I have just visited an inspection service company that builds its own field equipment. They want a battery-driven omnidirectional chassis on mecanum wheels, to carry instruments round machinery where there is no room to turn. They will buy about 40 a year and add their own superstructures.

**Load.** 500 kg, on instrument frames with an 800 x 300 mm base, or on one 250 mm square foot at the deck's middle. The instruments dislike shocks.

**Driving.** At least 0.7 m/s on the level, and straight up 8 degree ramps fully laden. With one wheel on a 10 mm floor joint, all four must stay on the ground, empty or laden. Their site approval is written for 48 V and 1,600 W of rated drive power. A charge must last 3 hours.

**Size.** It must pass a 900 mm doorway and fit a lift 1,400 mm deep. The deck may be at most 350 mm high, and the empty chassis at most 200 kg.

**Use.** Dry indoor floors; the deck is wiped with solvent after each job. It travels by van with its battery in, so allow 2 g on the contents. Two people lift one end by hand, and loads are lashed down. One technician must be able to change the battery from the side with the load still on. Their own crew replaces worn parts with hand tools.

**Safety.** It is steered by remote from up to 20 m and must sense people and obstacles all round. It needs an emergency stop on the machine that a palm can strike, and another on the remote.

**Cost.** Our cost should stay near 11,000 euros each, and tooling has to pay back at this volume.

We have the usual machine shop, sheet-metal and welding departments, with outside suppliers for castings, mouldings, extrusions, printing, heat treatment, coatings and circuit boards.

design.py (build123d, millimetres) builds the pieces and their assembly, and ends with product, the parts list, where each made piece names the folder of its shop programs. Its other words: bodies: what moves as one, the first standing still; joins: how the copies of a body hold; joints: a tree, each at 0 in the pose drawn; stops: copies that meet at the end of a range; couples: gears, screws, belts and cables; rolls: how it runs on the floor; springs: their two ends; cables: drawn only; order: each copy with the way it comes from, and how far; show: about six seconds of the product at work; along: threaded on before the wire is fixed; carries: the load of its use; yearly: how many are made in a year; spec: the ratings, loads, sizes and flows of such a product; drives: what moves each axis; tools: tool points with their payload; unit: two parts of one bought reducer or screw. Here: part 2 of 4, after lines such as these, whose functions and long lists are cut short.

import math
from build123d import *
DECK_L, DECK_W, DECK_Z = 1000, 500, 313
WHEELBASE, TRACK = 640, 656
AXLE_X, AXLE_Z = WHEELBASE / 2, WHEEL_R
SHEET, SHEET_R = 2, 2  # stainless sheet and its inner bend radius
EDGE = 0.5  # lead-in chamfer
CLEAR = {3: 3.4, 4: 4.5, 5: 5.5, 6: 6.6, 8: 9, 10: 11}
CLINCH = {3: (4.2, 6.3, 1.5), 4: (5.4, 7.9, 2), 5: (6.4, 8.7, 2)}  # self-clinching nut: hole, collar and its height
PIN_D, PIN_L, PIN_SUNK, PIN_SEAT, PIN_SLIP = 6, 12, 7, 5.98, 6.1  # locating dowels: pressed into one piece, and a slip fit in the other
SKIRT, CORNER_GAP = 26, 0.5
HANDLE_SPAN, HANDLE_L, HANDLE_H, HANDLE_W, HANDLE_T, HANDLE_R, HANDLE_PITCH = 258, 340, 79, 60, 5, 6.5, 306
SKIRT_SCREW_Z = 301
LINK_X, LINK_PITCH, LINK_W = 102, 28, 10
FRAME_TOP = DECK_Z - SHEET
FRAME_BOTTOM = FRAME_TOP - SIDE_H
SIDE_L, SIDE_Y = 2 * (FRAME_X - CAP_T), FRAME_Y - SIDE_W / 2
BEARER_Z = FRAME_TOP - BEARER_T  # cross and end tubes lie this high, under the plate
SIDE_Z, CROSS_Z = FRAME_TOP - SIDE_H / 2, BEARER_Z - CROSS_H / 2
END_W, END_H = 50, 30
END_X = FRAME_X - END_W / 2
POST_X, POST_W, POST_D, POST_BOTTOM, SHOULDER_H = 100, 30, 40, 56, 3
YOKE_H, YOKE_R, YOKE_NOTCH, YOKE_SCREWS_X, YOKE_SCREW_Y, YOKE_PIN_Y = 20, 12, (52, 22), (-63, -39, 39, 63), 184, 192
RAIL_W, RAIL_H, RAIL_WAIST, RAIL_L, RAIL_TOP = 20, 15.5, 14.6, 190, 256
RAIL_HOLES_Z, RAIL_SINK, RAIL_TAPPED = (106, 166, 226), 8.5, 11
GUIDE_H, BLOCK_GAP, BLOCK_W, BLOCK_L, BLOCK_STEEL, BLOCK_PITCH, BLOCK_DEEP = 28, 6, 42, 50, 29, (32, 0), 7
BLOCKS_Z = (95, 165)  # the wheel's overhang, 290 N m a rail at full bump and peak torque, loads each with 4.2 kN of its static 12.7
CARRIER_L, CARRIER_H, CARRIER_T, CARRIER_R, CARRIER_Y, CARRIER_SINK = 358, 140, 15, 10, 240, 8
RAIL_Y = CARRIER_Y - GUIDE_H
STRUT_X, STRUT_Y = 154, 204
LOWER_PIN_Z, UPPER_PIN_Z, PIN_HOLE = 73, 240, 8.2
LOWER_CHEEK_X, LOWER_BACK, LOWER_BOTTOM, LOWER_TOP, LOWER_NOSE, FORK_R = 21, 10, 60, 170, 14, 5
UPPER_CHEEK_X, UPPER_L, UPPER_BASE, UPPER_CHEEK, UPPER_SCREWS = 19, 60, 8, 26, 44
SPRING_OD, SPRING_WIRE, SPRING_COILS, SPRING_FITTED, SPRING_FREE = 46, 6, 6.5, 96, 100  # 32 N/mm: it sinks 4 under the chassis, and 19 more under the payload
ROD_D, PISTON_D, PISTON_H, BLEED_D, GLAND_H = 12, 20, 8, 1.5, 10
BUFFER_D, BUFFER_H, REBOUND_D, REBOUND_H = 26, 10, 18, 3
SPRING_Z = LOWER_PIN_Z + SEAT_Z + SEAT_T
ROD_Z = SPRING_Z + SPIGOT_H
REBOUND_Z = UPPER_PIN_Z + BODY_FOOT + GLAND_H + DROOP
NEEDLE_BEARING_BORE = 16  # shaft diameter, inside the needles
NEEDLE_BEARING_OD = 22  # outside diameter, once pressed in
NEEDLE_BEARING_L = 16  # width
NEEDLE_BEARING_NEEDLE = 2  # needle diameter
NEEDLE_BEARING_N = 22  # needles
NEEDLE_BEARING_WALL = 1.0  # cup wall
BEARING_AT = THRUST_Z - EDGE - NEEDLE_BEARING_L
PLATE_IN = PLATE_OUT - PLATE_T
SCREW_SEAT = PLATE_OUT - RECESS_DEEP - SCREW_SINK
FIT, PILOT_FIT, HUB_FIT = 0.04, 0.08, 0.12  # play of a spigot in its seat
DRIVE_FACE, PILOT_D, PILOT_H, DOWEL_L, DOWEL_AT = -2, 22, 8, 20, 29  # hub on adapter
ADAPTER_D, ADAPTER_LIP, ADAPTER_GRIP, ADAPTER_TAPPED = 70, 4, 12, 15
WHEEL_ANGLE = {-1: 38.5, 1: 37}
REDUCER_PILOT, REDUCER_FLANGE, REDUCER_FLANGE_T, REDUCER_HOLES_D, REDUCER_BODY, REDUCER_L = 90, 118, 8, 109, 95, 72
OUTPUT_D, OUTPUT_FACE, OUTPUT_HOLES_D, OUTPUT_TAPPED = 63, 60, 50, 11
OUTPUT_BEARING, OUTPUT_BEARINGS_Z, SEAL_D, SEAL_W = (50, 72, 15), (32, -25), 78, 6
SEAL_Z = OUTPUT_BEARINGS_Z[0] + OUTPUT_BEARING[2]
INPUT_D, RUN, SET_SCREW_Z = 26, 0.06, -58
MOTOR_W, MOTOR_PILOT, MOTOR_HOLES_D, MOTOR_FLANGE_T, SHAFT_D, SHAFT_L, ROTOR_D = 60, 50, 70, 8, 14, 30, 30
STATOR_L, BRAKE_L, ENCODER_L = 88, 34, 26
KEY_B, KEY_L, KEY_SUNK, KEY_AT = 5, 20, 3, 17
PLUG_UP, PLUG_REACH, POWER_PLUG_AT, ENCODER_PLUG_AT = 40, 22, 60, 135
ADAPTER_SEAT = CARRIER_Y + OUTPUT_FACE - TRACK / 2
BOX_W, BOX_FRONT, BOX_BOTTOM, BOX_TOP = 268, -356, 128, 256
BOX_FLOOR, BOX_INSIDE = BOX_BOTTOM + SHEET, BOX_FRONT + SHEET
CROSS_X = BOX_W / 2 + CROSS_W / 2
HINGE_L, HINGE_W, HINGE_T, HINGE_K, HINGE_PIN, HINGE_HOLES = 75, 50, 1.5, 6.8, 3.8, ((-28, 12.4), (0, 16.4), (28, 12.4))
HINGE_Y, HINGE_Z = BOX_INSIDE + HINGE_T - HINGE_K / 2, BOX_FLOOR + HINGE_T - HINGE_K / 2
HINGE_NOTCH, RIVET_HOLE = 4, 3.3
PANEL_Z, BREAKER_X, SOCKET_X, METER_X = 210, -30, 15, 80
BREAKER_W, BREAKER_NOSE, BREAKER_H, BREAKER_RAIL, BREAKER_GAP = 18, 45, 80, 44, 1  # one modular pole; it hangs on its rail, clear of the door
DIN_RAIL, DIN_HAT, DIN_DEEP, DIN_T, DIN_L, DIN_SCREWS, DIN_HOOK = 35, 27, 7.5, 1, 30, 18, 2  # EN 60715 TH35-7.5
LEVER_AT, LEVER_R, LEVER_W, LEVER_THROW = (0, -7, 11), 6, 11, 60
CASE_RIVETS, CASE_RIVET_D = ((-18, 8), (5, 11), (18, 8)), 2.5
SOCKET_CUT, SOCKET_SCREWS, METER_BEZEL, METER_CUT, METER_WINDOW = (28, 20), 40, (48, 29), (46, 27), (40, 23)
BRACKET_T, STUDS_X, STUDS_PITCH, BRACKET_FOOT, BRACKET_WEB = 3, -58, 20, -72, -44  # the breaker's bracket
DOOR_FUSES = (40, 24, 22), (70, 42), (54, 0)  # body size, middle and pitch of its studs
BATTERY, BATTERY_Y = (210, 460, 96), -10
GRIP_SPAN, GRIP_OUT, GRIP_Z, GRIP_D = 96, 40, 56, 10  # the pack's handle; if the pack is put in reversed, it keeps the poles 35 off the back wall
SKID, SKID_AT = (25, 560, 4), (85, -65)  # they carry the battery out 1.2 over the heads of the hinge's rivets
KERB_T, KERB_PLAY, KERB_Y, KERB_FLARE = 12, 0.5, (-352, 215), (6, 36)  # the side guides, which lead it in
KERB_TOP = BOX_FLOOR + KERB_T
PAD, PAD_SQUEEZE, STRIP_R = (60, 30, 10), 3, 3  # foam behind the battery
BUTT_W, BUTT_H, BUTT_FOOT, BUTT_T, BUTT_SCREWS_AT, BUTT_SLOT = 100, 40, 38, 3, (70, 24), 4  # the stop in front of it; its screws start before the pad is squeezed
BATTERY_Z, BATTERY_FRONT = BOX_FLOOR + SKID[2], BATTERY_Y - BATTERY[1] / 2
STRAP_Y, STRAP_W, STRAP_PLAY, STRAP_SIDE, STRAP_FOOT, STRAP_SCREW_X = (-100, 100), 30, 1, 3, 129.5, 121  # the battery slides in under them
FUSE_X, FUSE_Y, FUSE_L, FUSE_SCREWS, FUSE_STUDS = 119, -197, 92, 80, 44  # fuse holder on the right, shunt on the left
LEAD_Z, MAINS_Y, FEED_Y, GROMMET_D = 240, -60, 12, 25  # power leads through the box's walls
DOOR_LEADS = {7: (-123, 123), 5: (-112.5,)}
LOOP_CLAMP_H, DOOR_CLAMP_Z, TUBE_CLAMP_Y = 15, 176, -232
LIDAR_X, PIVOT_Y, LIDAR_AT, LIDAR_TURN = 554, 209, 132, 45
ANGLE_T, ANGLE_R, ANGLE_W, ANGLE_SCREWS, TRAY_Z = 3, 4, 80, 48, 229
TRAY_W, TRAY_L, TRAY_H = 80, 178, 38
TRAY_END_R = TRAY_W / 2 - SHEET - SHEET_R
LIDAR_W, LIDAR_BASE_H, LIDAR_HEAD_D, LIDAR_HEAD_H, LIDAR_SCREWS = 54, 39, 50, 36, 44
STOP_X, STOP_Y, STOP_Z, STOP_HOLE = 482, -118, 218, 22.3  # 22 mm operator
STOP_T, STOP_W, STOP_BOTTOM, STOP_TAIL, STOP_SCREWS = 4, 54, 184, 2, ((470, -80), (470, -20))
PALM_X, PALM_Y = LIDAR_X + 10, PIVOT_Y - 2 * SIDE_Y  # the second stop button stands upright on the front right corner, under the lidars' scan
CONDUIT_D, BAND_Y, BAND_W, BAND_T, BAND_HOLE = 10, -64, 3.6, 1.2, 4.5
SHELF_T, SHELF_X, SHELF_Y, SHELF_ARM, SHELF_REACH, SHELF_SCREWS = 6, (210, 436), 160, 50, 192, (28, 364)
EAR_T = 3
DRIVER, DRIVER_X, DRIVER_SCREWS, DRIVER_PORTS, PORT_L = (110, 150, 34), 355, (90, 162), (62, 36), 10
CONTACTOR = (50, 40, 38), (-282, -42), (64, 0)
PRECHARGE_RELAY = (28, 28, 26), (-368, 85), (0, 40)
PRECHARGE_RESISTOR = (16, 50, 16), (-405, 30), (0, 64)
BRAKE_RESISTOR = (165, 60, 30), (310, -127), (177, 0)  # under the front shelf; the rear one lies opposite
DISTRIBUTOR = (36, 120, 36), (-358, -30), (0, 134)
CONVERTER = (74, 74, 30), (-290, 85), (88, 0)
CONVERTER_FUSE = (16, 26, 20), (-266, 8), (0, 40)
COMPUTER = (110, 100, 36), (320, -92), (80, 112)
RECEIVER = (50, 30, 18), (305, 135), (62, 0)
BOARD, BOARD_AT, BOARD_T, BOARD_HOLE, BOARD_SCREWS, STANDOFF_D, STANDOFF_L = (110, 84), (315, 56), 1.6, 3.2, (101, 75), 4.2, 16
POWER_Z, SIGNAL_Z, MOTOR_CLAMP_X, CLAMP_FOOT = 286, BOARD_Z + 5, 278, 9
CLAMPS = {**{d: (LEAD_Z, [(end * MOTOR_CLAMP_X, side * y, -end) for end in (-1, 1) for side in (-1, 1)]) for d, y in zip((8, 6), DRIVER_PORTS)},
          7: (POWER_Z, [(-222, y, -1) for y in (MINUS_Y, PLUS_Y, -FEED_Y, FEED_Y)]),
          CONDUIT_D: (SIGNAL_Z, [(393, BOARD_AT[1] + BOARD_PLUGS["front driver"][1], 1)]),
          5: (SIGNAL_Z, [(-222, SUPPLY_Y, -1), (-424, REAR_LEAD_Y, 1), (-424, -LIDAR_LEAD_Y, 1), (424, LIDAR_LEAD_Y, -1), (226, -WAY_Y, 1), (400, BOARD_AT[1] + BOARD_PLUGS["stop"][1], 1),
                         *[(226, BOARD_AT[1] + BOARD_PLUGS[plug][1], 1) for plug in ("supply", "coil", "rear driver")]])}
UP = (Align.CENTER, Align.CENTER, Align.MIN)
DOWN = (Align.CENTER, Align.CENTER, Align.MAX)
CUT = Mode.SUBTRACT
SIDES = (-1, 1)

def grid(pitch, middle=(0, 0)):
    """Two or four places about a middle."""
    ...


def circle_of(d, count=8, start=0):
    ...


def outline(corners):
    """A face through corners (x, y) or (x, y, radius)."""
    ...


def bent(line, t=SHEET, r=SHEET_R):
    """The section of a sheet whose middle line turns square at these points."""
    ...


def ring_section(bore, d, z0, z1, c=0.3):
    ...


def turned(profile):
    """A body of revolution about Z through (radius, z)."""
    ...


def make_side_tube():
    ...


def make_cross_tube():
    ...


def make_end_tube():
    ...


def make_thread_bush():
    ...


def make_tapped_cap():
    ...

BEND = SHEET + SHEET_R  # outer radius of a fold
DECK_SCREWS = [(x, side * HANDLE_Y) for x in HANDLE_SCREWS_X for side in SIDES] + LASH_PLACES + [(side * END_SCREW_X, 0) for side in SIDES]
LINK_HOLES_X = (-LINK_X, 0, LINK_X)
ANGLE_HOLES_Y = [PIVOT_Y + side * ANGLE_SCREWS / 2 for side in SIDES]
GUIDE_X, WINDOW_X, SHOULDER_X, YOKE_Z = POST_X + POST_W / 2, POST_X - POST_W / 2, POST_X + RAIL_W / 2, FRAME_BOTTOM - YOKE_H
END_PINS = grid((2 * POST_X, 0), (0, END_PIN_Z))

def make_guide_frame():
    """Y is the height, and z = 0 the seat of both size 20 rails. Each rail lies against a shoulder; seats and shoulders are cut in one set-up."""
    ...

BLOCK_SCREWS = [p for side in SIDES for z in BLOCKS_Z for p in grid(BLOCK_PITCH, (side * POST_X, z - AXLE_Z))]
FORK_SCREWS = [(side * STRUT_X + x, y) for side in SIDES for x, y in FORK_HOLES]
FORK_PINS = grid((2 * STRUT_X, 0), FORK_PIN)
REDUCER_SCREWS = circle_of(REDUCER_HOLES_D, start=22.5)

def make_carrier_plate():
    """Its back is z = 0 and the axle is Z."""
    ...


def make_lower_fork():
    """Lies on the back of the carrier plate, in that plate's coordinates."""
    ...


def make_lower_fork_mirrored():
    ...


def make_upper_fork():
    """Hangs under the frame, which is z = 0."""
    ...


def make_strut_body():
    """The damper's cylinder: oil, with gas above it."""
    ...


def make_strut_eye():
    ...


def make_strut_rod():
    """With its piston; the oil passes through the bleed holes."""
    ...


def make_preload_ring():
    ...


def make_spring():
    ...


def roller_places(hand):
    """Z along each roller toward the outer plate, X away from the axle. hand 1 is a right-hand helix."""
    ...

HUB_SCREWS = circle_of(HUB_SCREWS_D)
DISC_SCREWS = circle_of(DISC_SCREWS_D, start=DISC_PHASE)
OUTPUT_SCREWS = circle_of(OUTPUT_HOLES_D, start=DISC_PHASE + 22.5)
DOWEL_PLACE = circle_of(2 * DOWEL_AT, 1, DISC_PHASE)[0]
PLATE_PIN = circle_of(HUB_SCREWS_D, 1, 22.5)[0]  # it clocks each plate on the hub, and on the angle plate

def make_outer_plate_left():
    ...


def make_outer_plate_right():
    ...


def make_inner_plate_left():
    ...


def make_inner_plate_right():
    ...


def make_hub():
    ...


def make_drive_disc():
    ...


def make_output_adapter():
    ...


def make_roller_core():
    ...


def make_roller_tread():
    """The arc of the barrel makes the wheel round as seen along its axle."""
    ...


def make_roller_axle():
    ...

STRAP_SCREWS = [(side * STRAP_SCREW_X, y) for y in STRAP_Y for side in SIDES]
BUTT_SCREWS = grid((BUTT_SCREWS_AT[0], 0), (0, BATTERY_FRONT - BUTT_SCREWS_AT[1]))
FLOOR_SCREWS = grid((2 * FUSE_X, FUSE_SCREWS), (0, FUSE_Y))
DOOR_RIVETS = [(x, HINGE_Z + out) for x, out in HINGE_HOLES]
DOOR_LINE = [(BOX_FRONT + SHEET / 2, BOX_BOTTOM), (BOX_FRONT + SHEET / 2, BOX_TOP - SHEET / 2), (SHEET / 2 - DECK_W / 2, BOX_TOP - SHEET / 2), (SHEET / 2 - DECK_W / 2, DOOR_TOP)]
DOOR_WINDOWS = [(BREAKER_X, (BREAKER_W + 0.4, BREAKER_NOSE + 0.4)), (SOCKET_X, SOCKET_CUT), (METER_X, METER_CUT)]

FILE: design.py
DOOR_SCREWS = grid((SOCKET_SCREWS, 0), (SOCKET_X, PANEL_Z))


def make_box_door():
    with BuildPart() as door:
        with BuildSketch(Plane.YZ):
            add(bent(DOOR_LINE))
        extrude(amount=BOX_W / 2, both=True)
        with BuildSketch(Plane.XZ.offset(-BOX_INSIDE)):
            for x, size in DOOR_WINDOWS:
                with Locations((x, PANEL_Z)):
                    Rectangle(*size)
            for d, places in ((CLINCH[3][0], DOOR_SCREWS), (RIVET_HOLE, DOOR_RIVETS)):
                with Locations(*places):
                    Circle(d / 2)
            with Locations((0, BOX_BOTTOM)):
                Rectangle(HINGE_L + 2, 2 * HINGE_NOTCH)
        extrude(amount=SHEET, mode=CUT)
        with Locations(*[(x, DOOR_LINE[-1][0], SKIRT_SCREW_Z - LINK_PITCH) for x in LINK_HOLES_X]):
            Cylinder(CLEAR[4] / 2, SHEET, rotation=(90, 0, 0), mode=CUT)
    return door.part


DIN_X, DIN_Z = BREAKER_X + (DIN_L - BREAKER_W) / 2, BREAKER_GAP + BREAKER_RAIL + DIN_DEEP  # the middle of the rail's back, from the door's inner face
DIN_HOLES = grid((DIN_SCREWS, 0), (DIN_X, 0))
BRACKET_LINE = [(BRACKET_FOOT, BRACKET_T / 2), (BRACKET_WEB, BRACKET_T / 2), (BRACKET_WEB, DIN_Z + BRACKET_T / 2), (DIN_X + DIN_L / 2, DIN_Z + BRACKET_T / 2)]
STUDS = grid((0, STUDS_PITCH), (STUDS_X, 0))
STUD_HOLE = 5.7


def make_breaker_bracket():  # its arm carries the breaker's rail
    with BuildPart() as bracket:
        with BuildSketch(Plane.XZ):
            add(bent(BRACKET_LINE, BRACKET_T, BRACKET_T))
        extrude(amount=DIN_RAIL / 2, both=True)
        with Locations(*STUDS):
            Cylinder(STUD_HOLE / 2, BRACKET_T, align=UP, mode=CUT)
        with Locations(*DIN_HOLES):
            Hole(4 / 2)
    return bracket.part


KERB_X = BATTERY[0] / 2 + KERB_PLAY
KERB_OUTLINE = [(KERB_X + KERB_FLARE[0], KERB_Y[0], STRIP_R), (STRAP_FOOT, KERB_Y[0], STRIP_R), (STRAP_FOOT, KERB_Y[1], STRIP_R), (KERB_X, KERB_Y[1], STRIP_R), (KERB_X, KERB_Y[0] + KERB_FLARE[1])]
KERB_HOLES = [(CLEAR[d], [p for p in places if p[0] > 0]) for d, places in ((5, STRAP_SCREWS), (4, FLOOR_SCREWS))]


def make_battery_guide():  # turned over, it serves on the left
    with BuildPart() as guide:
        with BuildSketch():
            add(outline(KERB_OUTLINE))
            for d, places in KERB_HOLES:
                with Locations(*places):
                    Circle(d / 2, mode=CUT)
        extrude(amount=KERB_T)
    return guide.part


STRAP_LEG, STRAP_H = BATTERY[0] / 2 + STRAP_SIDE + SHEET / 2, BATTERY_Z + BATTERY[2] + STRAP_PLAY - KERB_TOP
STRAP_LINE = [(-STRAP_FOOT, SHEET / 2), (-STRAP_LEG, SHEET / 2), (-STRAP_LEG, STRAP_H + SHEET / 2)]
STRAP_LINE += [(-x, z) for x, z in STRAP_LINE[::-1]]


def make_battery_strap():
    with BuildPart() as strap:
        with BuildSketch(Plane.XZ):
            add(bent(STRAP_LINE))
        extrude(amount=STRAP_W / 2, both=True)
        with Locations(*grid((2 * STRAP_SCREW_X, 0))):
            Cylinder(CLEAR[5] / 2, SHEET, align=UP, mode=CUT)
    return strap.part


BUTT_LINE = [(BATTERY_FRONT - BUTT_FOOT, BUTT_T / 2), (BATTERY_FRONT - BUTT_T / 2, BUTT_T / 2), (BATTERY_FRONT - BUTT_T / 2, BUTT_H)]
BUTT_SLOTS = [(x, y + BUTT_SLOT / 2) for x, y in BUTT_SCREWS]


def make_battery_stop():
    with BuildPart() as stop:
        with BuildSketch(Plane.YZ):
            add(bent(BUTT_LINE, BUTT_T, BUTT_T))
        extrude(amount=BUTT_W / 2, both=True)
        with BuildSketch():
            with Locations(*BUTT_SLOTS):
                SlotCenterToCenter(BUTT_SLOT, CLEAR[5], rotation=90)
        extrude(amount=BUTT_T, mode=CUT)
    return stop.part


def strip(size):
    with BuildPart() as piece:
        with BuildSketch():
            RectangleRounded(*size[:2], STRIP_R)
        extrude(amount=size[2])
    return piece.part


def make_battery_skid():
    return strip(SKID)


def make_battery_pad():
    return strip(PAD)


# ================================================================ lidar mounts: the pivot is Z, the tray's underside z = 0
ANGLE_BACK = DECK_L / 2 - LIDAR_X
ANGLE_LINE = [(TRAY_END_R, -ANGLE_T / 2), (ANGLE_BACK + ANGLE_T / 2, -ANGLE_T / 2), (ANGLE_BACK + ANGLE_T / 2, DECK_Z - TRAY_Z)]
ANGLE_NOSE_R = ANGLE_W / 2 - 1
LIDAR_HOLES = grid((LIDAR_SCREWS, 0), (0, LIDAR_AT))


def angle_bracket(hole, out=0):
    with BuildPart() as bracket:
        with BuildSketch(Plane.XZ):
            add(bent(ANGLE_LINE, ANGLE_T, ANGLE_R))
        extrude(amount=ANGLE_W / 2, both=True)
        fillet(bracket.edges().filter_by(Axis.Z).group_by(Axis.X)[-1], ANGLE_NOSE_R)
        fillet(bracket.edges().filter_by(Axis.X).group_by(Axis.Z)[-1], ANGLE_R)
        with Locations((out, 0)):
            Hole(hole / 2)
        with Locations(*[(ANGLE_BACK, y - PIVOT_Y, SKIRT_SCREW_Z - TRAY_Z) for y in ANGLE_HOLES_Y]):
            Cylinder(CLEAR[6] / 2, 3 * ANGLE_T, rotation=(0, 90, 0), mode=CUT)
    return bracket.part


def make_lidar_bracket():
    return angle_bracket(CLEAR[10])


def make_palm_bracket():
    """The same blank carries the second stop button."""
    return angle_bracket(STOP_HOLE, PALM_X - LIDAR_X)


def make_lidar_tray():
    x, y, z = TRAY_W / 2 - SHEET / 2, TRAY_L - SHEET / 2, SHEET / 2
    ear = TRAY_H - BEND - SHEET  # the straight part of each wall runs on to close the corner
    with BuildPart() as tray:
        with BuildSketch(Plane.XZ):
            add(bent([(-x, TRAY_H), (-x, z), (x, z), (x, TRAY_H)]))
        extrude(amount=BEND - TRAY_L)
        with BuildSketch(Plane.YZ):
            add(bent([(0, z), (y, z), (y, TRAY_H)]))
        extrude(amount=TRAY_END_R, both=True)
        Cylinder(TRAY_END_R, SHEET, align=UP)
        with Locations((0, y, TRAY_H)):
            Box(TRAY_W, SHEET, ear, align=DOWN)
        with Locations(*[(side * x, (TRAY_L - SHEET - CORNER_GAP) / 2, TRAY_H) for side in SIDES]):
            Box(SHEET, TRAY_L - SHEET - CORNER_GAP, ear, align=DOWN)
        Hole(CLEAR[10] / 2)
        with Locations(*LIDAR_HOLES):
            Hole(CLEAR[3] / 2)
    return tray.part


STOP_TOP = BEARER_Z - END_H
STOP_LINE = [(STOP_TAIL, STOP_TOP - STOP_T / 2), (STOP_Y + STOP_T / 2, STOP_TOP - STOP_T / 2), (STOP_Y + STOP_T / 2, STOP_BOTTOM)]
CONDUIT_X, CONDUIT_Z, BAND_IN = STOP_X + STOP_W / 2 - CONDUIT_D / 2 - 1, STOP_TOP - STOP_T - CONDUIT_D / 2, CONDUIT_D / 2 + 1
BAND_AT = (CONDUIT_X - BAND_IN - BAND_T / 2, BAND_Y)


def make_stop_bracket():
    with BuildPart() as bracket:
        with BuildSketch(Plane.YZ.offset(STOP_X)):
            add(bent(STOP_LINE, STOP_T, STOP_T))
        extrude(amount=STOP_W / 2, both=True)
        fillet(bracket.edges().filter_by(Axis.Z).group_by(Axis.Y)[-1] + bracket.edges().filter_by(Axis.Y).group_by(Axis.Z)[0], BEND)
        with Locations(*[(x, y, STOP_TOP) for x, y in STOP_SCREWS]):
            Cylinder(CLEAR[5] / 2, STOP_T, align=DOWN, mode=CUT)
        with Locations((*BAND_AT, STOP_TOP)):
            Cylinder(BAND_HOLE / 2, STOP_T, align=DOWN, mode=CUT)
        with Locations((STOP_X, STOP_Y, STOP_Z)):
            Cylinder(STOP_HOLE / 2, 3 * STOP_T, rotation=(90, 0, 0), mode=CUT)
    return bracket.part


# ================================================================ shelves for the electrics: the top face is z = 0
def screws_of(*units):
    return [place for _, middle, pitch in units for place in grid(pitch, middle)]


def shelf_outline(end):
    half = [(SHELF_X[0], SHELF_Y, 8), (AXLE_X - SHELF_ARM / 2, SHELF_Y, 5), (AXLE_X - SHELF_ARM / 2, SHELF_REACH, 8),
            (AXLE_X + SHELF_ARM / 2, SHELF_REACH, 8), (AXLE_X + SHELF_ARM / 2, SHELF_Y, 5), (SHELF_X[1], SHELF_Y, 8)]
    return [(end * x, y, r) for x, y, r in half + [(x, -y, r) for x, y, r in half[::-1]]]


SHELF_UNITS = {-1: (CONTACTOR, DISTRIBUTOR, CONVERTER, CONVERTER_FUSE, PRECHARGE_RELAY, PRECHARGE_RESISTOR), 1: (COMPUTER, RECEIVER)}
CLAMP_SCREWS = [(x + way * CLAMP_FOOT, y) for _, places in CLAMPS.values() for x, y, way in places]
SHELF_TAPPED = {end: grid(DRIVER_SCREWS, (end * DRIVER_X, 0)) + [(end * x, end * y) for x, y in screws_of(BRAKE_RESISTOR)] + screws_of(*units) + [p for p in CLAMP_SCREWS if p[0] * end > 0]
                for end, units in SHELF_UNITS.items()}
STANDOFFS = grid(BOARD_SCREWS, BOARD_AT)


def shelf(end):
    with BuildPart() as plate:
        with BuildSketch():
            add(outline(shelf_outline(end)))
            for d, places in ((CLEAR[5], grid(SHELF_SCREWS, (end * AXLE_X, 0))), (4, SHELF_TAPPED[end]), (STANDOFF_D, STANDOFFS if end > 0 else [])):
                for place in places:
                    with Locations(place):
                        Circle(d / 2, mode=CUT)
        extrude(amount=-SHELF_T)
    return plate.part


def make_power_shelf():
    return shelf(-1)


def make_control_shelf():
    return shelf(1)


def make_motion_board():
    with BuildPart() as board:
        with BuildSketch():
            Rectangle(*BOARD)
            with Locations(*grid(BOARD_SCREWS)):
                Circle(BOARD_HOLE / 2, mode=CUT)
        extrude(amount=BOARD_T)
    return board.part


# ================================================================ bought: reducer (z = 0 on the carrier's back) and motor (z = 0 on its flange)
MOTOR_SCREWS = circle_of(MOTOR_HOLES_D, 4, 45)
MOTOR_TAPPED, NOSE_Z = 14, SEAL_Z + SEAL_W


def make_reducer_case():
    seat, (front, back) = OUTPUT_BEARING[1] / 2, OUTPUT_BEARINGS_Z
    pilot, wide = (REDUCER_PILOT - FIT) / 2, OUTPUT_BEARING[2]
    with BuildPart() as case:
        add(turned([(0, NOSE_Z), (pilot - 3, NOSE_Z), (pilot - 2, NOSE_Z - 1), (pilot - 2, 12), (pilot, 10), (pilot, 0), (REDUCER_FLANGE / 2, 0), (REDUCER_FLANGE / 2, -REDUCER_FLANGE_T),
                    (REDUCER_BODY / 2, -REDUCER_FLANGE_T), (REDUCER_BODY / 2, -46), (REDUCER_BODY / 2 - 2, -48), (0, -48)]))
        with BuildSketch(Plane.XY.offset(-48)):
            RectangleRounded(MOTOR_W + 2, MOTOR_W + 2, 5)
        extrude(amount=48 - REDUCER_L)
        add(turned([(0, NOSE_Z), (SEAL_D / 2, NOSE_Z), (SEAL_D / 2, SEAL_Z), (seat, SEAL_Z), (seat, front), (seat - 4, front), (seat - 4, back + wide), (seat, back + wide), (seat, back), (seat - 4, back), (seat - 4, back - 2),
                    (INPUT_D / 2 + RUN / 2, back - 2), (INPUT_D / 2 + RUN / 2, 4 - REDUCER_L), (MOTOR_PILOT / 2, 4 - REDUCER_L), (MOTOR_PILOT / 2, -REDUCER_L), (0, -REDUCER_L)]), mode=CUT)
        with Locations(*REDUCER_SCREWS):
            Hole(CLEAR[5] / 2)
        with Locations(*[(x, y, -REDUCER_L) for x, y in MOTOR_SCREWS]):
            Cylinder(5 / 2, MOTOR_TAPPED, align=UP, mode=CUT)
        with Locations((0, 0, SET_SCREW_Z)):
            Cylinder(4, MOTOR_W, rotation=(0, 90, 0), align=UP, mode=CUT)  # way in for the key
    return case.part


def make_reducer_output():
    """The planet carrier with its output flange."""
    shaft, flange, back = OUTPUT_BEARING[0] / 2, (OUTPUT_D - FIT) / 2, OUTPUT_BEARINGS_Z[1]
    with BuildPart() as output:
        add(turned([(0, OUTPUT_FACE), (flange - EDGE, OUTPUT_FACE), (flange, OUTPUT_FACE - EDGE), (flange, SEAL_Z + 0.1), (shaft, SEAL_Z + 0.1), (shaft, back), (8, back), (8, 0), (0, 0)]))
        with Locations(*[(x, y, OUTPUT_FACE) for x, y in OUTPUT_SCREWS]):
            Cylinder(6 / 2, OUTPUT_TAPPED, align=DOWN, mode=CUT)
    return output.part


def make_reducer_input():
    """The sun shaft with its keyed sleeve for the 14 mm motor shaft."""
    mouth, floor = 5 - REDUCER_L, SHAFT_L + 2 - REDUCER_L
    with BuildPart() as shaft:
        add(turned([(0, -1), (7.5, -1), (7.5, -28), (INPUT_D / 2, -28), (INPUT_D / 2, mouth), (SHAFT_D / 2 + 0.01, mouth), (SHAFT_D / 2 + 0.01, floor), (0, floor)]))
        with Locations((0, SHAFT_D / 2, floor)):
            Box(KEY_B + 0.02, 4.6, SHAFT_L, align=DOWN, mode=CUT)
        with Locations((0, 0, SET_SCREW_Z)):
            Cylinder(5 / 2, INPUT_D, rotation=(0, 90, 0), align=UP, mode=CUT)
    return shaft.part


def make_reducer_bearing():
    return turned(ring_section(OUTPUT_BEARING[0] + RUN, OUTPUT_BEARING[1], 0, OUTPUT_BEARING[2]))


def make_reducer_seal():
    """A radial lip seal: its rim is pressed into the case, and its lip is stretched over the flange."""
    shaft, d = OUTPUT_D / 2, SEAL_D / 2 + 0.15
    return turned([(shaft + 0.5, SEAL_W), (d, SEAL_W), (d, 0.5), (d - 2, 0.5), (d - 2, SEAL_W - 2), (shaft + 2, SEAL_W - 2), (shaft + 2, 1), (shaft + 0.5, 1), (shaft - 0.4, 2)])


def motor_section():
    with BuildSketch() as section:
        RectangleRounded(MOTOR_W, MOTOR_W, 4)
        with Locations(*circle_of(MOTOR_HOLES_D + 8, 4, 45)):
            Circle(9.5, mode=CUT)  # flutes for the key
    return section.sketch


def angled_plug(z, d):
    """A keyed socket on top of the motor with its plug, which takes the cable from either side."""
    with BuildPart() as plug:
        with Locations((0, (MOTOR_W / 2 + PLUG_UP) / 2 - 0.5, z)):
            Box(d + 6, PLUG_UP - MOTOR_W / 2 + 1, d + 4)
        with Locations((0, PLUG_UP, z)):
            Cylinder(d / 2, 2 * PLUG_REACH, rotation=(0, 90, 0))
    return plug.part


def make_motor_stator():
    with BuildPart() as stator:
        with BuildSketch():
            RectangleRounded(MOTOR_W, MOTOR_W, 4)
            with Locations(*MOTOR_SCREWS):
                Circle(CLEAR[5] / 2, mode=CUT)
        extrude(amount=-MOTOR_FLANGE_T)
        extrude(motor_section(), amount=-STATOR_L)
        Cylinder((MOTOR_PILOT - FIT) / 2, 3, align=UP)
        with Locations((0, 0, -STATOR_L / 2)):
            Cylinder(ROTOR_D / 2 + 0.5, STATOR_L - 24, mode=CUT)
        Hole((SHAFT_D + RUN) / 2)
        add(angled_plug(-POWER_PLUG_AT, 14))
    return stator.part


def make_motor_brake():
    with BuildPart() as brake:
        extrude(motor_section(), amount=-BRAKE_L)
        with Locations((0, 0, -BRAKE_L / 2)):
            Cylinder(21, 5, mode=CUT)  # room of the friction disc
        Hole(SHAFT_D / 2 + 0.5)
    return brake.part


def make_motor_encoder():
    with BuildPart() as encoder:
        extrude(motor_section(), amount=-ENCODER_L)
        Cylinder(20, ENCODER_L - 8, align=DOWN, mode=CUT)
        add(angled_plug(STATOR_L + BRAKE_L - ENCODER_PLUG_AT, 11))
    return encoder.part


def make_motor_rotor():
    """Shaft, magnets, brake disc and code disc."""
    with BuildPart() as rotor:
        with Locations((0, 0, SHAFT_L)):
            Cylinder(SHAFT_D / 2, SHAFT_L + STATOR_L + BRAKE_L + 12, align=DOWN)
        chamfer(rotor.edges().group_by(Axis.Z)[-1], EDGE)
        for d, z, long in ((ROTOR_D, -STATOR_L / 2, STATOR_L - 24.2), (40, -STATOR_L - BRAKE_L / 2, 4.6), (36, -STATOR_L - BRAKE_L - 10, 1)):
            with Locations((0, 0, z)):
                Cylinder(d / 2, long)
        with BuildSketch(Plane((0, SHAFT_D / 2 - KEY_SUNK, KEY_AT), x_dir=(0, 0, 1), z_dir=(0, 1, 0))):
            SlotOverall(KEY_L, KEY_B)
        extrude(amount=KEY_B, mode=CUT)
    return rotor.part


def make_key():
    with BuildPart() as key:
        with BuildSketch():
            SlotOverall(KEY_L, KEY_B)
        extrude(amount=KEY_B)
        chamfer(key.faces().filter_by(Axis.Z).edges(), 0.3)
    return key.part


# ================================================================ bought: profile rail, which lies on z = 0 and runs along Y
def rail_section(play):
    w, n, h = RAIL_W / 2 + play, RAIL_WAIST / 2 + play, RAIL_H
    half = [(w, -play), (w, 0.45 * h), (n, 0.58 * h), (n, 0.68 * h), (w, 0.8 * h), (w, 0.95 * h + play), (w - 0.05 * h, h + play)]
    return outline(half + [(-x, z) for x, z in half[::-1]])


def make_rail():
    with BuildPart() as rail:
        with BuildSketch(Plane.XZ.offset(-RAIL_TOP)):
            add(rail_section(0))
        extrude(amount=RAIL_L)
        with Locations(*[(0, z, RAIL_H) for z in RAIL_HOLES_Z]):
            CounterBoreHole(3, 4.75, RAIL_SINK)
    return rail.part


def make_guide_block():
    with BuildPart() as block:
        with Locations((0, 0, BLOCK_GAP)):
            Box(BLOCK_W, BLOCK_STEEL, GUIDE_H - BLOCK_GAP, align=UP)
            chamfer(block.edges().filter_by(Axis.Y).group_by(Axis.Z)[-1], 0.6)
            Box(BLOCK_W - 1.4, BLOCK_L, GUIDE_H - BLOCK_GAP - 1.2, align=UP)  # end caps with their wipers
        with BuildSketch(Plane.XZ):
            add(rail_section(0.15))
        extrude(amount=BLOCK_L, both=True, mode=CUT)
        with Locations(*[(x, y, GUIDE_H) for x, y in grid(BLOCK_PITCH)]):
            Cylinder(5 / 2, BLOCK_DEEP, align=DOWN, mode=CUT)
    return block.part


# ================================================================ bought: on the door, whose outer face is z = 0
def make_breaker():
    face = -SHEET - BREAKER_GAP
    with BuildPart() as breaker:
        with Locations((0, 0, face)):
            Box(BREAKER_W, BREAKER_H, BREAKER_RAIL + 5, align=DOWN)
            Box(BREAKER_W, BREAKER_NOSE, 17 + BREAKER_GAP, align=UP)
        fillet(breaker.edges().filter_by(Axis.X).group_by(Axis.Z)[-1], 2)
        with Locations((0, 0, face - BREAKER_RAIL)):
            Box(BREAKER_W, DIN_RAIL + 0.2, DIN_T, align=DOWN, mode=CUT)  # its hook and its sprung latch reach behind the rail's lips
            Box(BREAKER_W, DIN_RAIL - 2 * DIN_HOOK, 5, align=DOWN, mode=CUT)
        with Locations(LEVER_AT):
            Cylinder(LEVER_R + 0.05, LEVER_W + 0.2, rotation=(0, 90, 0), mode=CUT)  # the lever's pocket
        with Locations(*[(0, y, z) for y, z in CASE_RIVETS]):
            Cylinder(CASE_RIVET_D / 2, BREAKER_W, rotation=(0, 90, 0), mode=CUT)  # the hollow rivets that hold its two shells
        with Locations(*[(0, side * (LEAD_Z - PANEL_Z), face - BREAKER_RAIL - 5) for side in SIDES]):
            Cylinder(5, 3, align=DOWN)  # terminals
    return breaker.part


def make_din_rail():
    """It runs along X, and its back is z = 0."""
    half = [(DIN_RAIL / 2, DIN_T / 2 - DIN_DEEP), ((DIN_HAT - DIN_T) / 2, DIN_T / 2 - DIN_DEEP), ((DIN_HAT - DIN_T) / 2, -DIN_T / 2)]
    with BuildPart() as rail:
        with BuildSketch(Plane.YZ):
            add(bent(half + [(-y, z) for y, z in half[::-1]], DIN_T, 0.8))
        extrude(amount=DIN_L / 2, both=True)
        with Locations(*grid((DIN_SCREWS, 0))):
            Hole(CLEAR[4] / 2)
    return rail.part


def make_breaker_lever():
    """Up is on."""
    with BuildPart() as lever:
        with Locations(LEVER_AT):
            Cylinder(LEVER_R, LEVER_W, rotation=(0, 90, 0))
            Box(LEVER_W, 3.8, 2 * LEVER_R, rotation=(-LEVER_THROW / 2, 0, 0), align=UP)
    return lever.part


def make_charge_socket():
    with BuildPart() as socket:
        with BuildSketch():
            add(outline([(-29, 0, 5), (-15, -13, 2), (15, -13, 2), (29, 0, 5), (15, 13, 2), (-15, 13, 2)]))
            with Locations(*grid((SOCKET_SCREWS, 0))):
                Circle(CLEAR[3] / 2, mode=CUT)
        extrude(amount=EAR_T)
        Box(SOCKET_CUT[0] - 0.4, SOCKET_CUT[1] - 0.4, 22, align=DOWN)
        with BuildSketch():
            RectangleRounded(31, 23, 3)
        extrude(amount=13)  # its sprung cap, shut
        chamfer(socket.edges().group_by(Axis.Z)[-1], 1)
        with Locations((0, 13.5, 7)):
            Cylinder(3.5, 18, rotation=(0, 90, 0))
        with Locations((0, -13, 11)):
            Box(10, 6, 2)
    return socket.part

def make_meter_case():
    w, h = METER_CUT[0] - 0.2, METER_CUT[1] - 0.2
    with BuildPart() as case:
        Box(*METER_BEZEL, 2.5, align=UP)
        chamfer(case.edges().group_by(Axis.Z)[-1], 0.8)
        Box(w, h, 20, align=DOWN)
        with Locations((0, 0, 1)):
            Box(*METER_WINDOW, 1, align=UP, mode=CUT)
            Box(METER_WINDOW[0] - 2, METER_WINDOW[1] - 2, 2, align=UP, mode=CUT)
        with Locations(*[(side * (w / 2 - 2), 0, -1) for side in SIDES]):
            Box(2, h, 19, align=DOWN, mode=CUT)  # frees a springy side wall
        for side in SIDES:
            with BuildSketch(Plane.XZ):
                add(outline([(side * w / 2, -SHEET), (side * (w / 2 + 0.6), -SHEET), (side * w / 2, -8)]))
            extrude(amount=5, both=True)
    return case.part


def make_meter_window():
    with BuildPart() as window:
        with Locations((0, 0, 1)):
            Box(*METER_WINDOW, 1, align=UP)
    return window.part


def hinge_leaf(side, knuckles):
    """The pin is X. The leaf runs out along side * Y, and its side against the sheet is z = HINGE_T - HINGE_K / 2."""
    pitch, z = HINGE_L / 5, (HINGE_T - HINGE_K) / 2
    with BuildPart() as leaf:
        with Locations((0, side * (HINGE_W + HINGE_K + 0.4) / 4, z)):
            Box(HINGE_L, (HINGE_W - HINGE_K - 0.4) / 2, HINGE_T)
        for k in knuckles:
            with Locations(((k - 2) * pitch, 0)):
                Cylinder(HINGE_K / 2, pitch - 0.2, rotation=(0, 90, 0))
                with Locations((0, side * HINGE_K / 2, z)):
                    Box(pitch - 0.2, HINGE_K - 1, HINGE_T)
        with Locations(*[(x, side * out) for x, out in HINGE_HOLES]):
            Hole(RIVET_HOLE / 2)
    return leaf.part


def make_floor_leaf():
    with BuildPart() as leaf:
        add(hinge_leaf(-1, (0, 2, 4)))
        Cylinder(HINGE_PIN / 2, HINGE_L, rotation=(0, 90, 0))
    return leaf.part


def make_door_leaf():
    with BuildPart() as leaf:
        add(hinge_leaf(1, (1, 3)))
        Cylinder(HINGE_PIN / 2 + 0.03, HINGE_L, rotation=(0, 90, 0), mode=CUT)
    return leaf.part


# ================================================================ bought: lidar and stop button
LIDAR_GLAND = Rot(0, 0, -LIDAR_TURN) * Pos(0, -LIDAR_W / 2, 24) * Rot(90, 0, 0)
GLAND_L = 4


def make_lidar_base():
    """It looks out over the corner of the deck, and its lead leaves at the back."""
    with BuildPart() as base:
        with BuildSketch():
            RectangleRounded(LIDAR_W, LIDAR_W, 5, rotation=-LIDAR_TURN)
        extrude(amount=LIDAR_BASE_H)
        chamfer(base.edges().group_by(Axis.Z)[-1], 2)
        with Locations(LIDAR_GLAND):
            Cylinder(5, GLAND_L, align=UP)
        with Locations(*grid((LIDAR_SCREWS, 0))):
            Cylinder(3 / 2, 6, align=UP, mode=CUT)
    return base.part


def make_lidar_head():
    r = LIDAR_HEAD_D / 2
    return turned([(0, 0), (r, 0), (r, 3), (r - 1, 4), (r - 1.5, LIDAR_HEAD_H, 3), (0, LIDAR_HEAD_H)])


STOP_RISE, STOP_DEEP, STOP_TRAVEL = 39, 47, 5


def make_stop_body():
    return turned([(0, -13), (11, -13), (11, 0), (14.75, 0), (14.75, 11, 1.2), (9.17, 11), (9.17, 5), (0, 5)])


def make_stop_head():
    return turned([(0, 10.2), (9.02, 10.2), (9.02, 20), (20, 20, 1.5), (20, STOP_RISE, 9.5), (0, STOP_RISE)])


def make_stop_nut():
    with BuildPart() as nut:
        with BuildSketch(Plane.XY.offset(-SHEET)):
            Circle(14.5)
            Circle(11, mode=CUT)
            with PolarLocations(14.5, 12):
                Circle(1.45, mode=CUT)
        extrude(amount=-6)
    return nut.part


def make_stop_contacts():
    with BuildPart() as contacts:
        with Locations((0, 0, -13)):
            Box(29.5, 29.5, 6, align=DOWN)
        with Locations((-5, 0, -19), (5, 0, -19)):
            Box(9.7, 38, STOP_DEEP - 19, align=DOWN)
    return contacts.part


def make_cable_tie():
    """Round the conduit, which is Y, and the edge of the stop bracket."""
    top, bottom = STOP_TOP - CONDUIT_Z, -CONDUIT_D / 2
    with BuildPart() as tie:
        with BuildSketch(Plane.XZ):
            for more, mode in ((BAND_T, Mode.ADD), (0, CUT)):
                w, round_top = BAND_IN + more, [more] if more else []
                add(outline([(-w, bottom - more, w - 1), (w, bottom - more, w - 1), (w, top + more, *round_top), (-w, top + more, *round_top)]), mode=mode)
            with Locations((BAND_IN + BAND_T + 1.5, 2)):
                Rectangle(4, 5)
                Rectangle(BAND_T, 42, rotation=12, align=(Align.CENTER, Align.MAX))
        extrude(amount=BAND_W / 2, both=True)
    return tie.part


# ================================================================ bought: lashing ring, which stands on z = 0
def make_lashing_ring():
    """The ring lies folded down round its foot, and the screw's washer lies in the foot."""
    with BuildPart() as ring:
        Cylinder(15, 14, align=UP)
        with Locations((0, 0, 8)):
            Box(6, 46, 4)
        add(turned(ring_section(38, 54, 4, 12, 1.5)))
        with Locations((0, 0, HANDLE_T)):
            Cylinder(10.5, 14, align=UP, mode=CUT)
        Hole(CLEAR[10] / 2)
    return ring.part


# ================================================================ bought: electrics
POLE_X, POLE_Z, POLE_R, POLE_L, STUD_TOP = 70, 81, 9, 10, 22


def make_battery():
    with BuildPart() as pack:
        Box(*BATTERY, align=UP)
        fillet(pack.edges().filter_by(Axis.Y), 4)
        with Locations(*[(side * POLE_X, -BATTERY[1] / 2, POLE_Z) for side in SIDES]):
            Cylinder(POLE_R, POLE_L, rotation=(90, 0, 0), align=UP)
        with BuildSketch(Plane.XY.offset(GRIP_Z)):
            with Locations((0, -BATTERY[1] / 2)):
                add(bent([(-GRIP_SPAN / 2, 0), (-GRIP_SPAN / 2, -GRIP_OUT), (GRIP_SPAN / 2, -GRIP_OUT), (GRIP_SPAN / 2, 0)], GRIP_D, 4))
        extrude(amount=GRIP_D / 2, both=True)
    return pack.part


def stud_block(high, *more_studs):
    with BuildPart() as block:
        Box(21, FUSE_L, EAR_T, align=UP)
        Box(21, FUSE_STUDS + 20, high, align=UP)
        with Locations(*grid((0, FUSE_STUDS)), *more_studs):
            Cylinder(4.5, STUD_TOP, align=UP)
        with Locations(*grid((0, FUSE_SCREWS))):
            Hole(CLEAR[4] / 2)
    return block.part


def make_fuse_holder():
    return stud_block(18)


def make_shunt():
    return stud_block(14, (0, 0))


def eared_case(unit, hole=CLEAR[4]):
    """A case that stands on z = 0, with a flange for its screws."""
    (long, wide, high), _, pitch = unit
    with BuildPart() as case:
        with BuildSketch():
            RectangleRounded(long, wide, 3)
        extrude(amount=high)
        chamfer(case.edges().group_by(Axis.Z)[-1], 1)
        with BuildSketch():
            RectangleRounded(pitch[0] + 12 if pitch[0] > long else long - 6, pitch[1] + 12 if pitch[1] > wide else wide - 6, 2)
            with Locations(*grid(pitch)):
                Circle(hole / 2, mode=CUT)
        extrude(amount=EAR_T)
    return case.part


def finned_case(unit, fins):
    (long, wide, high), _, _ = unit
    with BuildPart() as case:
        add(eared_case(unit))
        with Locations((0, 0, high)):
            with GridLocations(1, (wide - 10) / fins, 1, fins):
                Box(long, 4, 4, align=DOWN, mode=CUT)
    return case.part


PORT_Z = FRAME_BOTTOM - SHELF_T - LEAD_Z


def make_driver():
    """Hangs upside down. Motor, encoder and supply plugs face the battery; the control plug faces the end of the chassis."""
    with BuildPart() as driver:
        add(finned_case((DRIVER, None, DRIVER_SCREWS), 12))
        with Locations(*[(-DRIVER[0] / 2, y, PORT_Z) for y in (*DRIVER_PORTS, *[-y for y in DRIVER_PORTS], -FEED_Y)], (DRIVER[0] / 2, DRIVER_PORTS[1], PORT_Z)):
            Box(2 * PORT_L, 18, 14)
    return driver.part


def shelf_clamp(d):
    z = CLAMPS[d][0]
    return cable_clamp(d, z - FRAME_BOTTOM if z > FRAME_BOTTOM else PORT_Z, CLEAR[4])


def cable_clamp(d, high, hole):
    """A ring on a post, round a cable that runs along X."""
    with BuildPart() as clamp:
        with BuildSketch(Plane.YZ):
            Rectangle(d + 4, high, align=(Align.CENTER, Align.MIN))
            with Locations((0, high)):
                Circle(d / 2 + 2)
                Circle(d / 2, mode=CUT)
        extrude(amount=3, both=True)
        with Locations((CLAMP_FOOT - 2, 0)):
            Box(14, 9, EAR_T, align=UP)
        with Locations((CLAMP_FOOT, 0)):
            Cylinder(hole / 2, EAR_T, align=UP, mode=CUT)
    return clamp.part


# ================================================================ bought: standard parts
CAP_HEAD = {3: (5.5, 2.5), 4: (7, 3), 5: (8.5, 4), 6: (10, 5), 8: (13, 6), 10: (16, 8)}  # ISO 4762: head, key
BUTTON_HEAD = {3: (5.7, 1.65, 2), 4: (7.6, 2.2, 2.5), 8: (14, 4.4, 5)}  # ISO 7380: head, height, key


def screw(d, length, head, top, key):
    lead = min(0.12 * d, 0.6)
    with BuildPart() as part:
        add(turned([(0, -length), (d / 2 - lead, -length), (d / 2, lead - length), (d / 2, 0), *head, (0, top)]))
        with BuildSketch(Plane.XY.offset(top)):
            RegularPolygon(key / 2, 6, major_radius=False)
        extrude(amount=-0.55 * top, mode=CUT)
    return part.part


def cap_screw(d, length):
    head, key = CAP_HEAD[d]
    return screw(d, length, [(head / 2, 0), (head / 2, 0.9 * d), (head / 2 - 0.09 * d, d)], d, key)


def button_screw(d, length):
    head, high, key = BUTTON_HEAD[d]
    return screw(d, length, [(head / 2, 0), (head / 2, 0.15 * high), (0.45 * head, 0.45 * high), (0.34 * head, 0.82 * high), (0.22 * head, high)], high, key)


def make_set_screw():
    with BuildPart() as part:
        add(turned([(0, -5), (1.9, -5), (2.5, -4.4), (2.5, 0), (0, 0)]))
        with BuildSketch():
            RegularPolygon(1.25, 6, major_radius=False)
        extrude(amount=-2, mode=CUT)
    return part.part


def nut(d, flats, high, collar=0):
    r, c = flats / 2, 0.075 * flats
    with BuildPart() as part:
        with BuildSketch():
            RegularPolygon(r, 6, major_radius=False)
        extrude(amount=high + collar)
        crown = [(r - 0.4, high), (r - 0.4, high + collar - 0.9), (r - 1.3, high + collar), (d / 2, high + collar)] if collar else [(d / 2, high)]
        add(turned([(d / 2, 0), (r - 0.05, 0), (r + 1.2 * c, c), (r + 1.2 * c, high - c), (r - 0.05, high), *crown]), mode=Mode.INTERSECT)
    return part.part


def plain_ring(bore, d, z0, z1):
    return turned([(bore / 2, z0), (d / 2, z0), (d / 2, z1), (bore / 2, z1)])


def clinch_nut(d):
    hole, collar, high = CLINCH[d]
    return turned([(d / 2, -0.9), (hole / 2, -0.9), (hole / 2, 0), (collar / 2, 0), (collar / 2, high), (d / 2, high)])


def dowel(long):
    r = PIN_D / 2
    return turned([(0, 0), (r - 0.6, 0), (r, 0.6), (r, long - 0.6), (r - 0.6, long), (0, long)])


def make_needle_bearing_cup():
    with BuildPart() as cup:
        Cylinder(NEEDLE_BEARING_OD / 2, NEEDLE_BEARING_L)
        fillet(cup.edges().filter_by(GeomType.CIRCLE), 0.8 * NEEDLE_BEARING_WALL)  # drawn and rolled over
        Cylinder(NEEDLE_BEARING_OD / 2 - NEEDLE_BEARING_WALL, NEEDLE_BEARING_L - 2 * NEEDLE_BEARING_WALL, mode=Mode.SUBTRACT)
        Cylinder(NEEDLE_BEARING_BORE / 2 + 0.2 * NEEDLE_BEARING_NEEDLE, NEEDLE_BEARING_L, mode=Mode.SUBTRACT)  # the lips keep the cage in
    return Pos(0, 0, NEEDLE_BEARING_L / 2) * cup.part


def make_needle_bearing_needles():
    middle, room = (NEEDLE_BEARING_BORE + NEEDLE_BEARING_NEEDLE) / 2, NEEDLE_BEARING_L - 2 * NEEDLE_BEARING_WALL
    with BuildPart() as needles:
        Cylinder(middle + 0.25 * NEEDLE_BEARING_NEEDLE, room - 0.2)  # the cage
        Cylinder(middle - 0.2 * NEEDLE_BEARING_NEEDLE, room, mode=Mode.SUBTRACT)
        with PolarLocations(middle, NEEDLE_BEARING_N):
            Cylinder(NEEDLE_BEARING_NEEDLE / 2 - 0.01, room - 0.4 * NEEDLE_BEARING_NEEDLE - 0.6)
    return Pos(0, 0, NEEDLE_BEARING_L / 2) * needles.part


def grommet(hole, bore, panel):
    """With a tapered lip, so that it goes in from one side."""
    a, b, flange, lip = bore / 2, hole / 2, hole / 2 + 3, hole / 2 + 1.5
    return turned([(a, 2, 0.4), (flange, 2, 0.8), (flange, 0), (b, 0), (b, -panel), (lip, -panel), (lip, -panel - 1), (b, -panel - 3), (a, -panel - 3, 0.4)])


def make_blind_rivet():
    grip = SHEET + HINGE_T
    return turned([(0, 0.4), (1, 0.4), (1, 1.3), (2.2, 1.1), (3.35, 0.45), (3.35, 0), (1.6, 0), (1.6, -grip), (2.3, -grip - 1.2), (1.7, -grip - 3.2), (1.4, -grip - 4.4), (0, -grip - 4.4)])


# ================================================================ where things go
FLIP = Rot(180, 0, 0)
OUTWARD = Rot(90, 0, 0)  # Z toward -Y, Y up
ALONG_X = Rot(0, 90, 0)  # Z toward +X
HALF_TURN = [Location(), Rot(0, 0, 180)]
CORNER_NAMES = ["front right", "rear right", "rear left", "front left"]  # the front is +X
HANDS = [-1, 1, -1, 1]  # like hands stand on each diagonal
CORNERS = [turn * Pos(end * AXLE_X, 0, 0) for turn in HALF_TURN for end in (1, -1)]  # in each, -Y points outward
BACKS = [c * Pos(0, -CARRIER_Y, AXLE_Z) * OUTWARD for c in CORNERS]
MOTORS = [back * Pos(0, 0, -REDUCER_L) for back in BACKS]
WHEELS = [c * Pos(0, -TRACK / 2, AXLE_Z) * OUTWARD * Rot(0, 0, WHEEL_ANGLE[hand]) for c, hand in zip(CORNERS, HANDS)]
ROLLER_SET = [wheel * place for wheel, hand in zip(WHEELS, HANDS) for place in roller_places(hand)]
ROLLER_ENDS = [roller * end for roller in ROLLER_SET for end in (Location(), FLIP)]
GUIDES = [c * Pos(0, -RAIL_Y, 0) * OUTWARD for c in CORNERS]
RAILS = [guide * Pos(side * POST_X, 0) for guide in GUIDES for side in SIDES]
STRUTS = [c * Pos(side * STRUT_X, -STRUT_Y, 0) * Rot(0, 0, 90 - 90 * side) for c in CORNERS for side in SIDES]  # +X points away from the axle
LIDARS = [turn * Pos(LIDAR_X, PIVOT_Y, TRAY_Z) for turn in HALF_TURN]
DRIVERS = [turn * Pos(DRIVER_X, 0, FRAME_BOTTOM - SHELF_T) * FLIP for turn in HALF_TURN]
RESISTORS = [turn * Pos(*BRAKE_RESISTOR[1], FRAME_BOTTOM - SHELF_T) * FLIP for turn in HALF_TURN]
PANEL = Pos(0, BOX_FRONT, PANEL_Z) * OUTWARD
INSIDE_PANEL = PANEL * Pos(0, 0, -SHEET) * FLIP
DOOR_CLAMPS = {d: [INSIDE_PANEL * Pos(x, PANEL_Z - DOOR_CLAMP_Z) * Rot(0, 0, -90) for x in places] for d, places in DOOR_LEADS.items()}
TUBE_CLAMPS = {d: [Pos(x, TUBE_CLAMP_Y, FRAME_BOTTOM) * Rot(0, 0, 90) * FLIP for x in places] for d, places in DOOR_LEADS.items()}
STOP = Pos(STOP_X, STOP_Y, STOP_Z) * OUTWARD
STOPS = [STOP, Pos(PALM_X, PALM_Y, TRAY_Z)]
SHELVED = Pos(0, 0, FRAME_BOTTOM)
LINKS = [Pos(side * LINK_X, -DECK_W / 2, SKIRT_SCREW_Z - LINK_PITCH / 2) * OUTWARD for side in SIDES]
LINK_SCREWS = [link * Pos(x, y) for link in LINKS for x, y in grid((0, LINK_PITCH))]


def at(frames, places, z=0, turn=Location()):
    """Each of the places, at height z, in each of the frames."""
    return [frame * Pos(x, y, z) * turn for frame in frames for x, y in places]


def lifted(frames, z, turn=Location()):
    return at(frames, [(0, 0)], z, turn)


def clamp_places(*sizes):
    """Over or under the shelves, as the cable lies."""
    return [Pos(x, y, FRAME_BOTTOM - SHELF_T * (z < FRAME_BOTTOM)) * Rot(0, 0, 90 - 90 * way) * Rot(180 * (z < FRAME_BOTTOM), 0, 0) for z, places in map(CLAMPS.get, sizes) for x, y, way in places]


def copies(part, places):
    return [part.moved(place) for place in places]


if __name__ == "__main__":
    here = [Location()]
    m10x20, washer, m4_washer, m4x8, m5x8, pin = cap_screw(10, 20), plain_ring(10.5, 20, 0, 2), plain_ring(4.3, 9, 0, 0.8), cap_screw(4, 8), cap_screw(5, 8), dowel(PIN_L)
    cap_places = [turn * Plane((SIDE_L / 2, 0, SIDE_Z), x_dir=(0, 1, 0), z_dir=(1, 0, 0)).location for turn in HALF_TURN]
    studs = at([INSIDE_PANEL], STUDS + screws_of(DOOR_FUSES)) + at(DOOR_CLAMPS[7] + DOOR_CLAMPS[5], [(CLAMP_FOOT, 0)])
    loop_screws = at(TUBE_CLAMPS[7] + TUBE_CLAMPS[5], [(CLAMP_FOOT, 0)], EAR_T)
    yoke_screws = at(CORNERS, [(x, -YOKE_SCREW_Y) for x in YOKE_SCREWS_X], YOKE_Z, FLIP)
    flanges = [wheel * side for wheel in WHEELS for side in (Location(), FLIP)]
    hinge = Pos(0, HINGE_Y, HINGE_Z)
    deck_screws = [Pos(x, y, DECK_Z + (HANDLE_T if y else 0)) for x, y in DECK_SCREWS]
    assembly = Compound(children=[
        *copies(make_side_tube(), [turn * Pos(0, -SIDE_Y, SIDE_Z) for turn in HALF_TURN]),  # Side tube
        *copies(make_cross_tube(), [turn * Pos(CROSS_X, 0, CROSS_Z) for turn in HALF_TURN]),  # Cross tube
        *copies(make_end_tube(), [turn * Pos(END_X, 0, BEARER_Z - END_H / 2) for turn in HALF_TURN]),  # End tube
        *copies(make_tapped_cap(), at(cap_places, [(SIDE_Y, 0)]) + at(cap_places, [(-SIDE_Y, 0)])),  # Tapped cap
        *copies(make_thread_bush(), [Pos(x, y, FRAME_TOP if y else BEARER_Z) for x, y in DECK_SCREWS] + lifted(yoke_screws, -YOKE_H)),  # Thread bush
        *copies(make_guide_frame(), GUIDES),  # Guide frame
        *copies(pin, at(CORNERS, grid((2 * POST_X, 0), (0, -YOKE_PIN_Y)), FRAME_BOTTOM - PIN_SUNK)),  # Guide dowel
        *copies(washer, yoke_screws),  # Guide washer
        *copies(cap_screw(10, 35), lifted(yoke_screws, 2)),  # Guide screw
        *copies(dowel(DOWEL_L), at(GUIDES, END_PINS, -DOWEL_L / 2)),  # End pin
        *copies(make_rail(), RAILS),  # Rail
        *copies(cap_screw(5, 16), at(RAILS, [(0, z) for z in RAIL_HOLES_Z], RAIL_H - RAIL_SINK)),  # Rail screw
        *copies(make_guide_block(), at(RAILS, [(0, z) for z in BLOCKS_Z])),  # Guide block
        *copies(make_upper_fork(), lifted(STRUTS, FRAME_BOTTOM)),  # Upper fork
        *copies(pin, lifted(STRUTS, FRAME_BOTTOM - PIN_SUNK)),  # Upper fork dowel
        *copies(cap_screw(5, 16), at(STRUTS, grid((0, UPPER_SCREWS)), FRAME_BOTTOM - UPPER_BASE, FLIP)),  # Upper fork screw
        *copies(make_strut_body(), lifted(STRUTS, UPPER_PIN_Z)),  # Strut body
        *copies(make_preload_ring(), lifted(STRUTS, SPRING_Z + SPRING_FITTED)),  # Preload ring
        *copies(make_spring(), lifted(STRUTS, SPRING_Z)),  # Spring
        *copies(make_strut_eye(), lifted(STRUTS, LOWER_PIN_Z)),  # Strut eye
        *copies(make_strut_rod(), lifted(STRUTS, SPRING_Z)),  # Strut rod
        *copies(plain_ring(ROD_D, BUFFER_D, 0, BUFFER_H), lifted(STRUTS, ROD_Z)),  # Buffer
        *copies(plain_ring(ROD_D, REBOUND_D, 0, REBOUND_H), lifted(STRUTS, REBOUND_Z)),  # Rebound buffer
        *copies(button_screw(8, 45), at(STRUTS, [(UPPER_CHEEK_X, 0)], UPPER_PIN_Z, ALONG_X)),  # Upper pin
        *copies(cap_screw(8, 45), at(STRUTS, [(LOWER_CHEEK_X, 0)], LOWER_PIN_Z, ALONG_X)),  # Lower pin
        *copies(make_carrier_plate(), BACKS),  # Carrier plate
        *copies(cap_screw(5, 12), at(BACKS, BLOCK_SCREWS, CARRIER_T - CARRIER_SINK)),  # Block screw
        *copies(make_lower_fork(), at(BACKS, [(STRUT_X, 0)])),  # Lower fork
        *copies(make_lower_fork_mirrored(), at(BACKS, [(-STRUT_X, 0)])),  # Lower fork mirrored
        *copies(pin, at(BACKS, FORK_PINS, -PIN_SUNK)),  # Lower fork dowel
        *copies(cap_screw(6, 16), at(BACKS, FORK_SCREWS, CARRIER_T - CARRIER_SINK)),  # Lower fork screw
        *copies(make_reducer_case(), BACKS),  # Reducer case
        *copies(make_reducer_bearing(), [back * Pos(0, 0, z) for back in BACKS for z in OUTPUT_BEARINGS_Z]),  # Reducer bearing
        *copies(make_reducer_seal(), lifted(BACKS, SEAL_Z)),  # Reducer seal
        *copies(make_reducer_input(), BACKS),  # Reducer input
        *copies(make_reducer_output(), lifted(WHEELS, CARRIER_Y - TRACK / 2)),  # Reducer output
        *copies(cap_screw(5, 20), at(BACKS, REDUCER_SCREWS, -REDUCER_FLANGE_T, FLIP)),  # Reducer screw
        *copies(make_motor_stator(), MOTORS),  # Motor stator
        *copies(make_motor_rotor(), MOTORS),  # Motor rotor
        *copies(make_motor_brake(), lifted(MOTORS, -STATOR_L)),  # Motor brake
        *copies(make_motor_encoder(), lifted(MOTORS, -STATOR_L - BRAKE_L)),  # Motor encoder
        *copies(make_key(), at(MOTORS, [(0, SHAFT_D / 2 - KEY_SUNK)], KEY_AT, Rot(-90, 0, 90))),  # Motor key
        *copies(make_set_screw(), at(BACKS, [(SHAFT_D / 2 + 5, 0)], SET_SCREW_Z, ALONG_X)),  # Set screw
        *copies(cap_screw(5, 20), at(MOTORS, MOTOR_SCREWS, -MOTOR_FLANGE_T, FLIP)),  # Motor screw
        *copies(make_output_adapter(), WHEELS),  # Output adapter
        *copies(cap_screw(6, 20), at(WHEELS, OUTPUT_SCREWS, ADAPTER_SEAT + ADAPTER_GRIP)),  # Adapter screw
        *copies(dowel(DOWEL_L), at(WHEELS, [DOWEL_PLACE], DRIVE_FACE - DOWEL_L / 2)),  # Drive dowel
        *copies(make_hub(), WHEELS),  # Hub
        *copies(pin, at(flanges, [PLATE_PIN], PLATE_IN - PIN_SUNK)),  # Plate dowel
        *copies(make_outer_plate_left(), WHEELS[0::2]),  # Outer plate left
        *copies(make_outer_plate_right(), WHEELS[1::2]),  # Outer plate right
        *copies(make_inner_plate_left(), lifted(WHEELS[0::2], 0, FLIP)),  # Inner plate left
        *copies(make_inner_plate_right(), lifted(WHEELS[1::2], 0, FLIP)),  # Inner plate right
        *copies(cap_screw(6, 20), at(flanges, HUB_SCREWS, SCREW_SEAT)),  # Hub screw
        *copies(make_drive_disc(), WHEELS),  # Drive disc
        *copies(cap_screw(6, 70), at(WHEELS, DISC_SCREWS, SCREW_SEAT)),  # Disc screw
        *copies(make_roller_tread(), ROLLER_SET),  # Roller tread
        *copies(make_roller_core(), ROLLER_SET),  # Roller core
        *copies(make_roller_axle(), ROLLER_SET),  # Roller axle
        *copies(make_needle_bearing_needles(), lifted(ROLLER_ENDS, BEARING_AT)),  # Needles
        *copies(make_needle_bearing_cup(), lifted(ROLLER_ENDS, BEARING_AT)),  # Needle cup
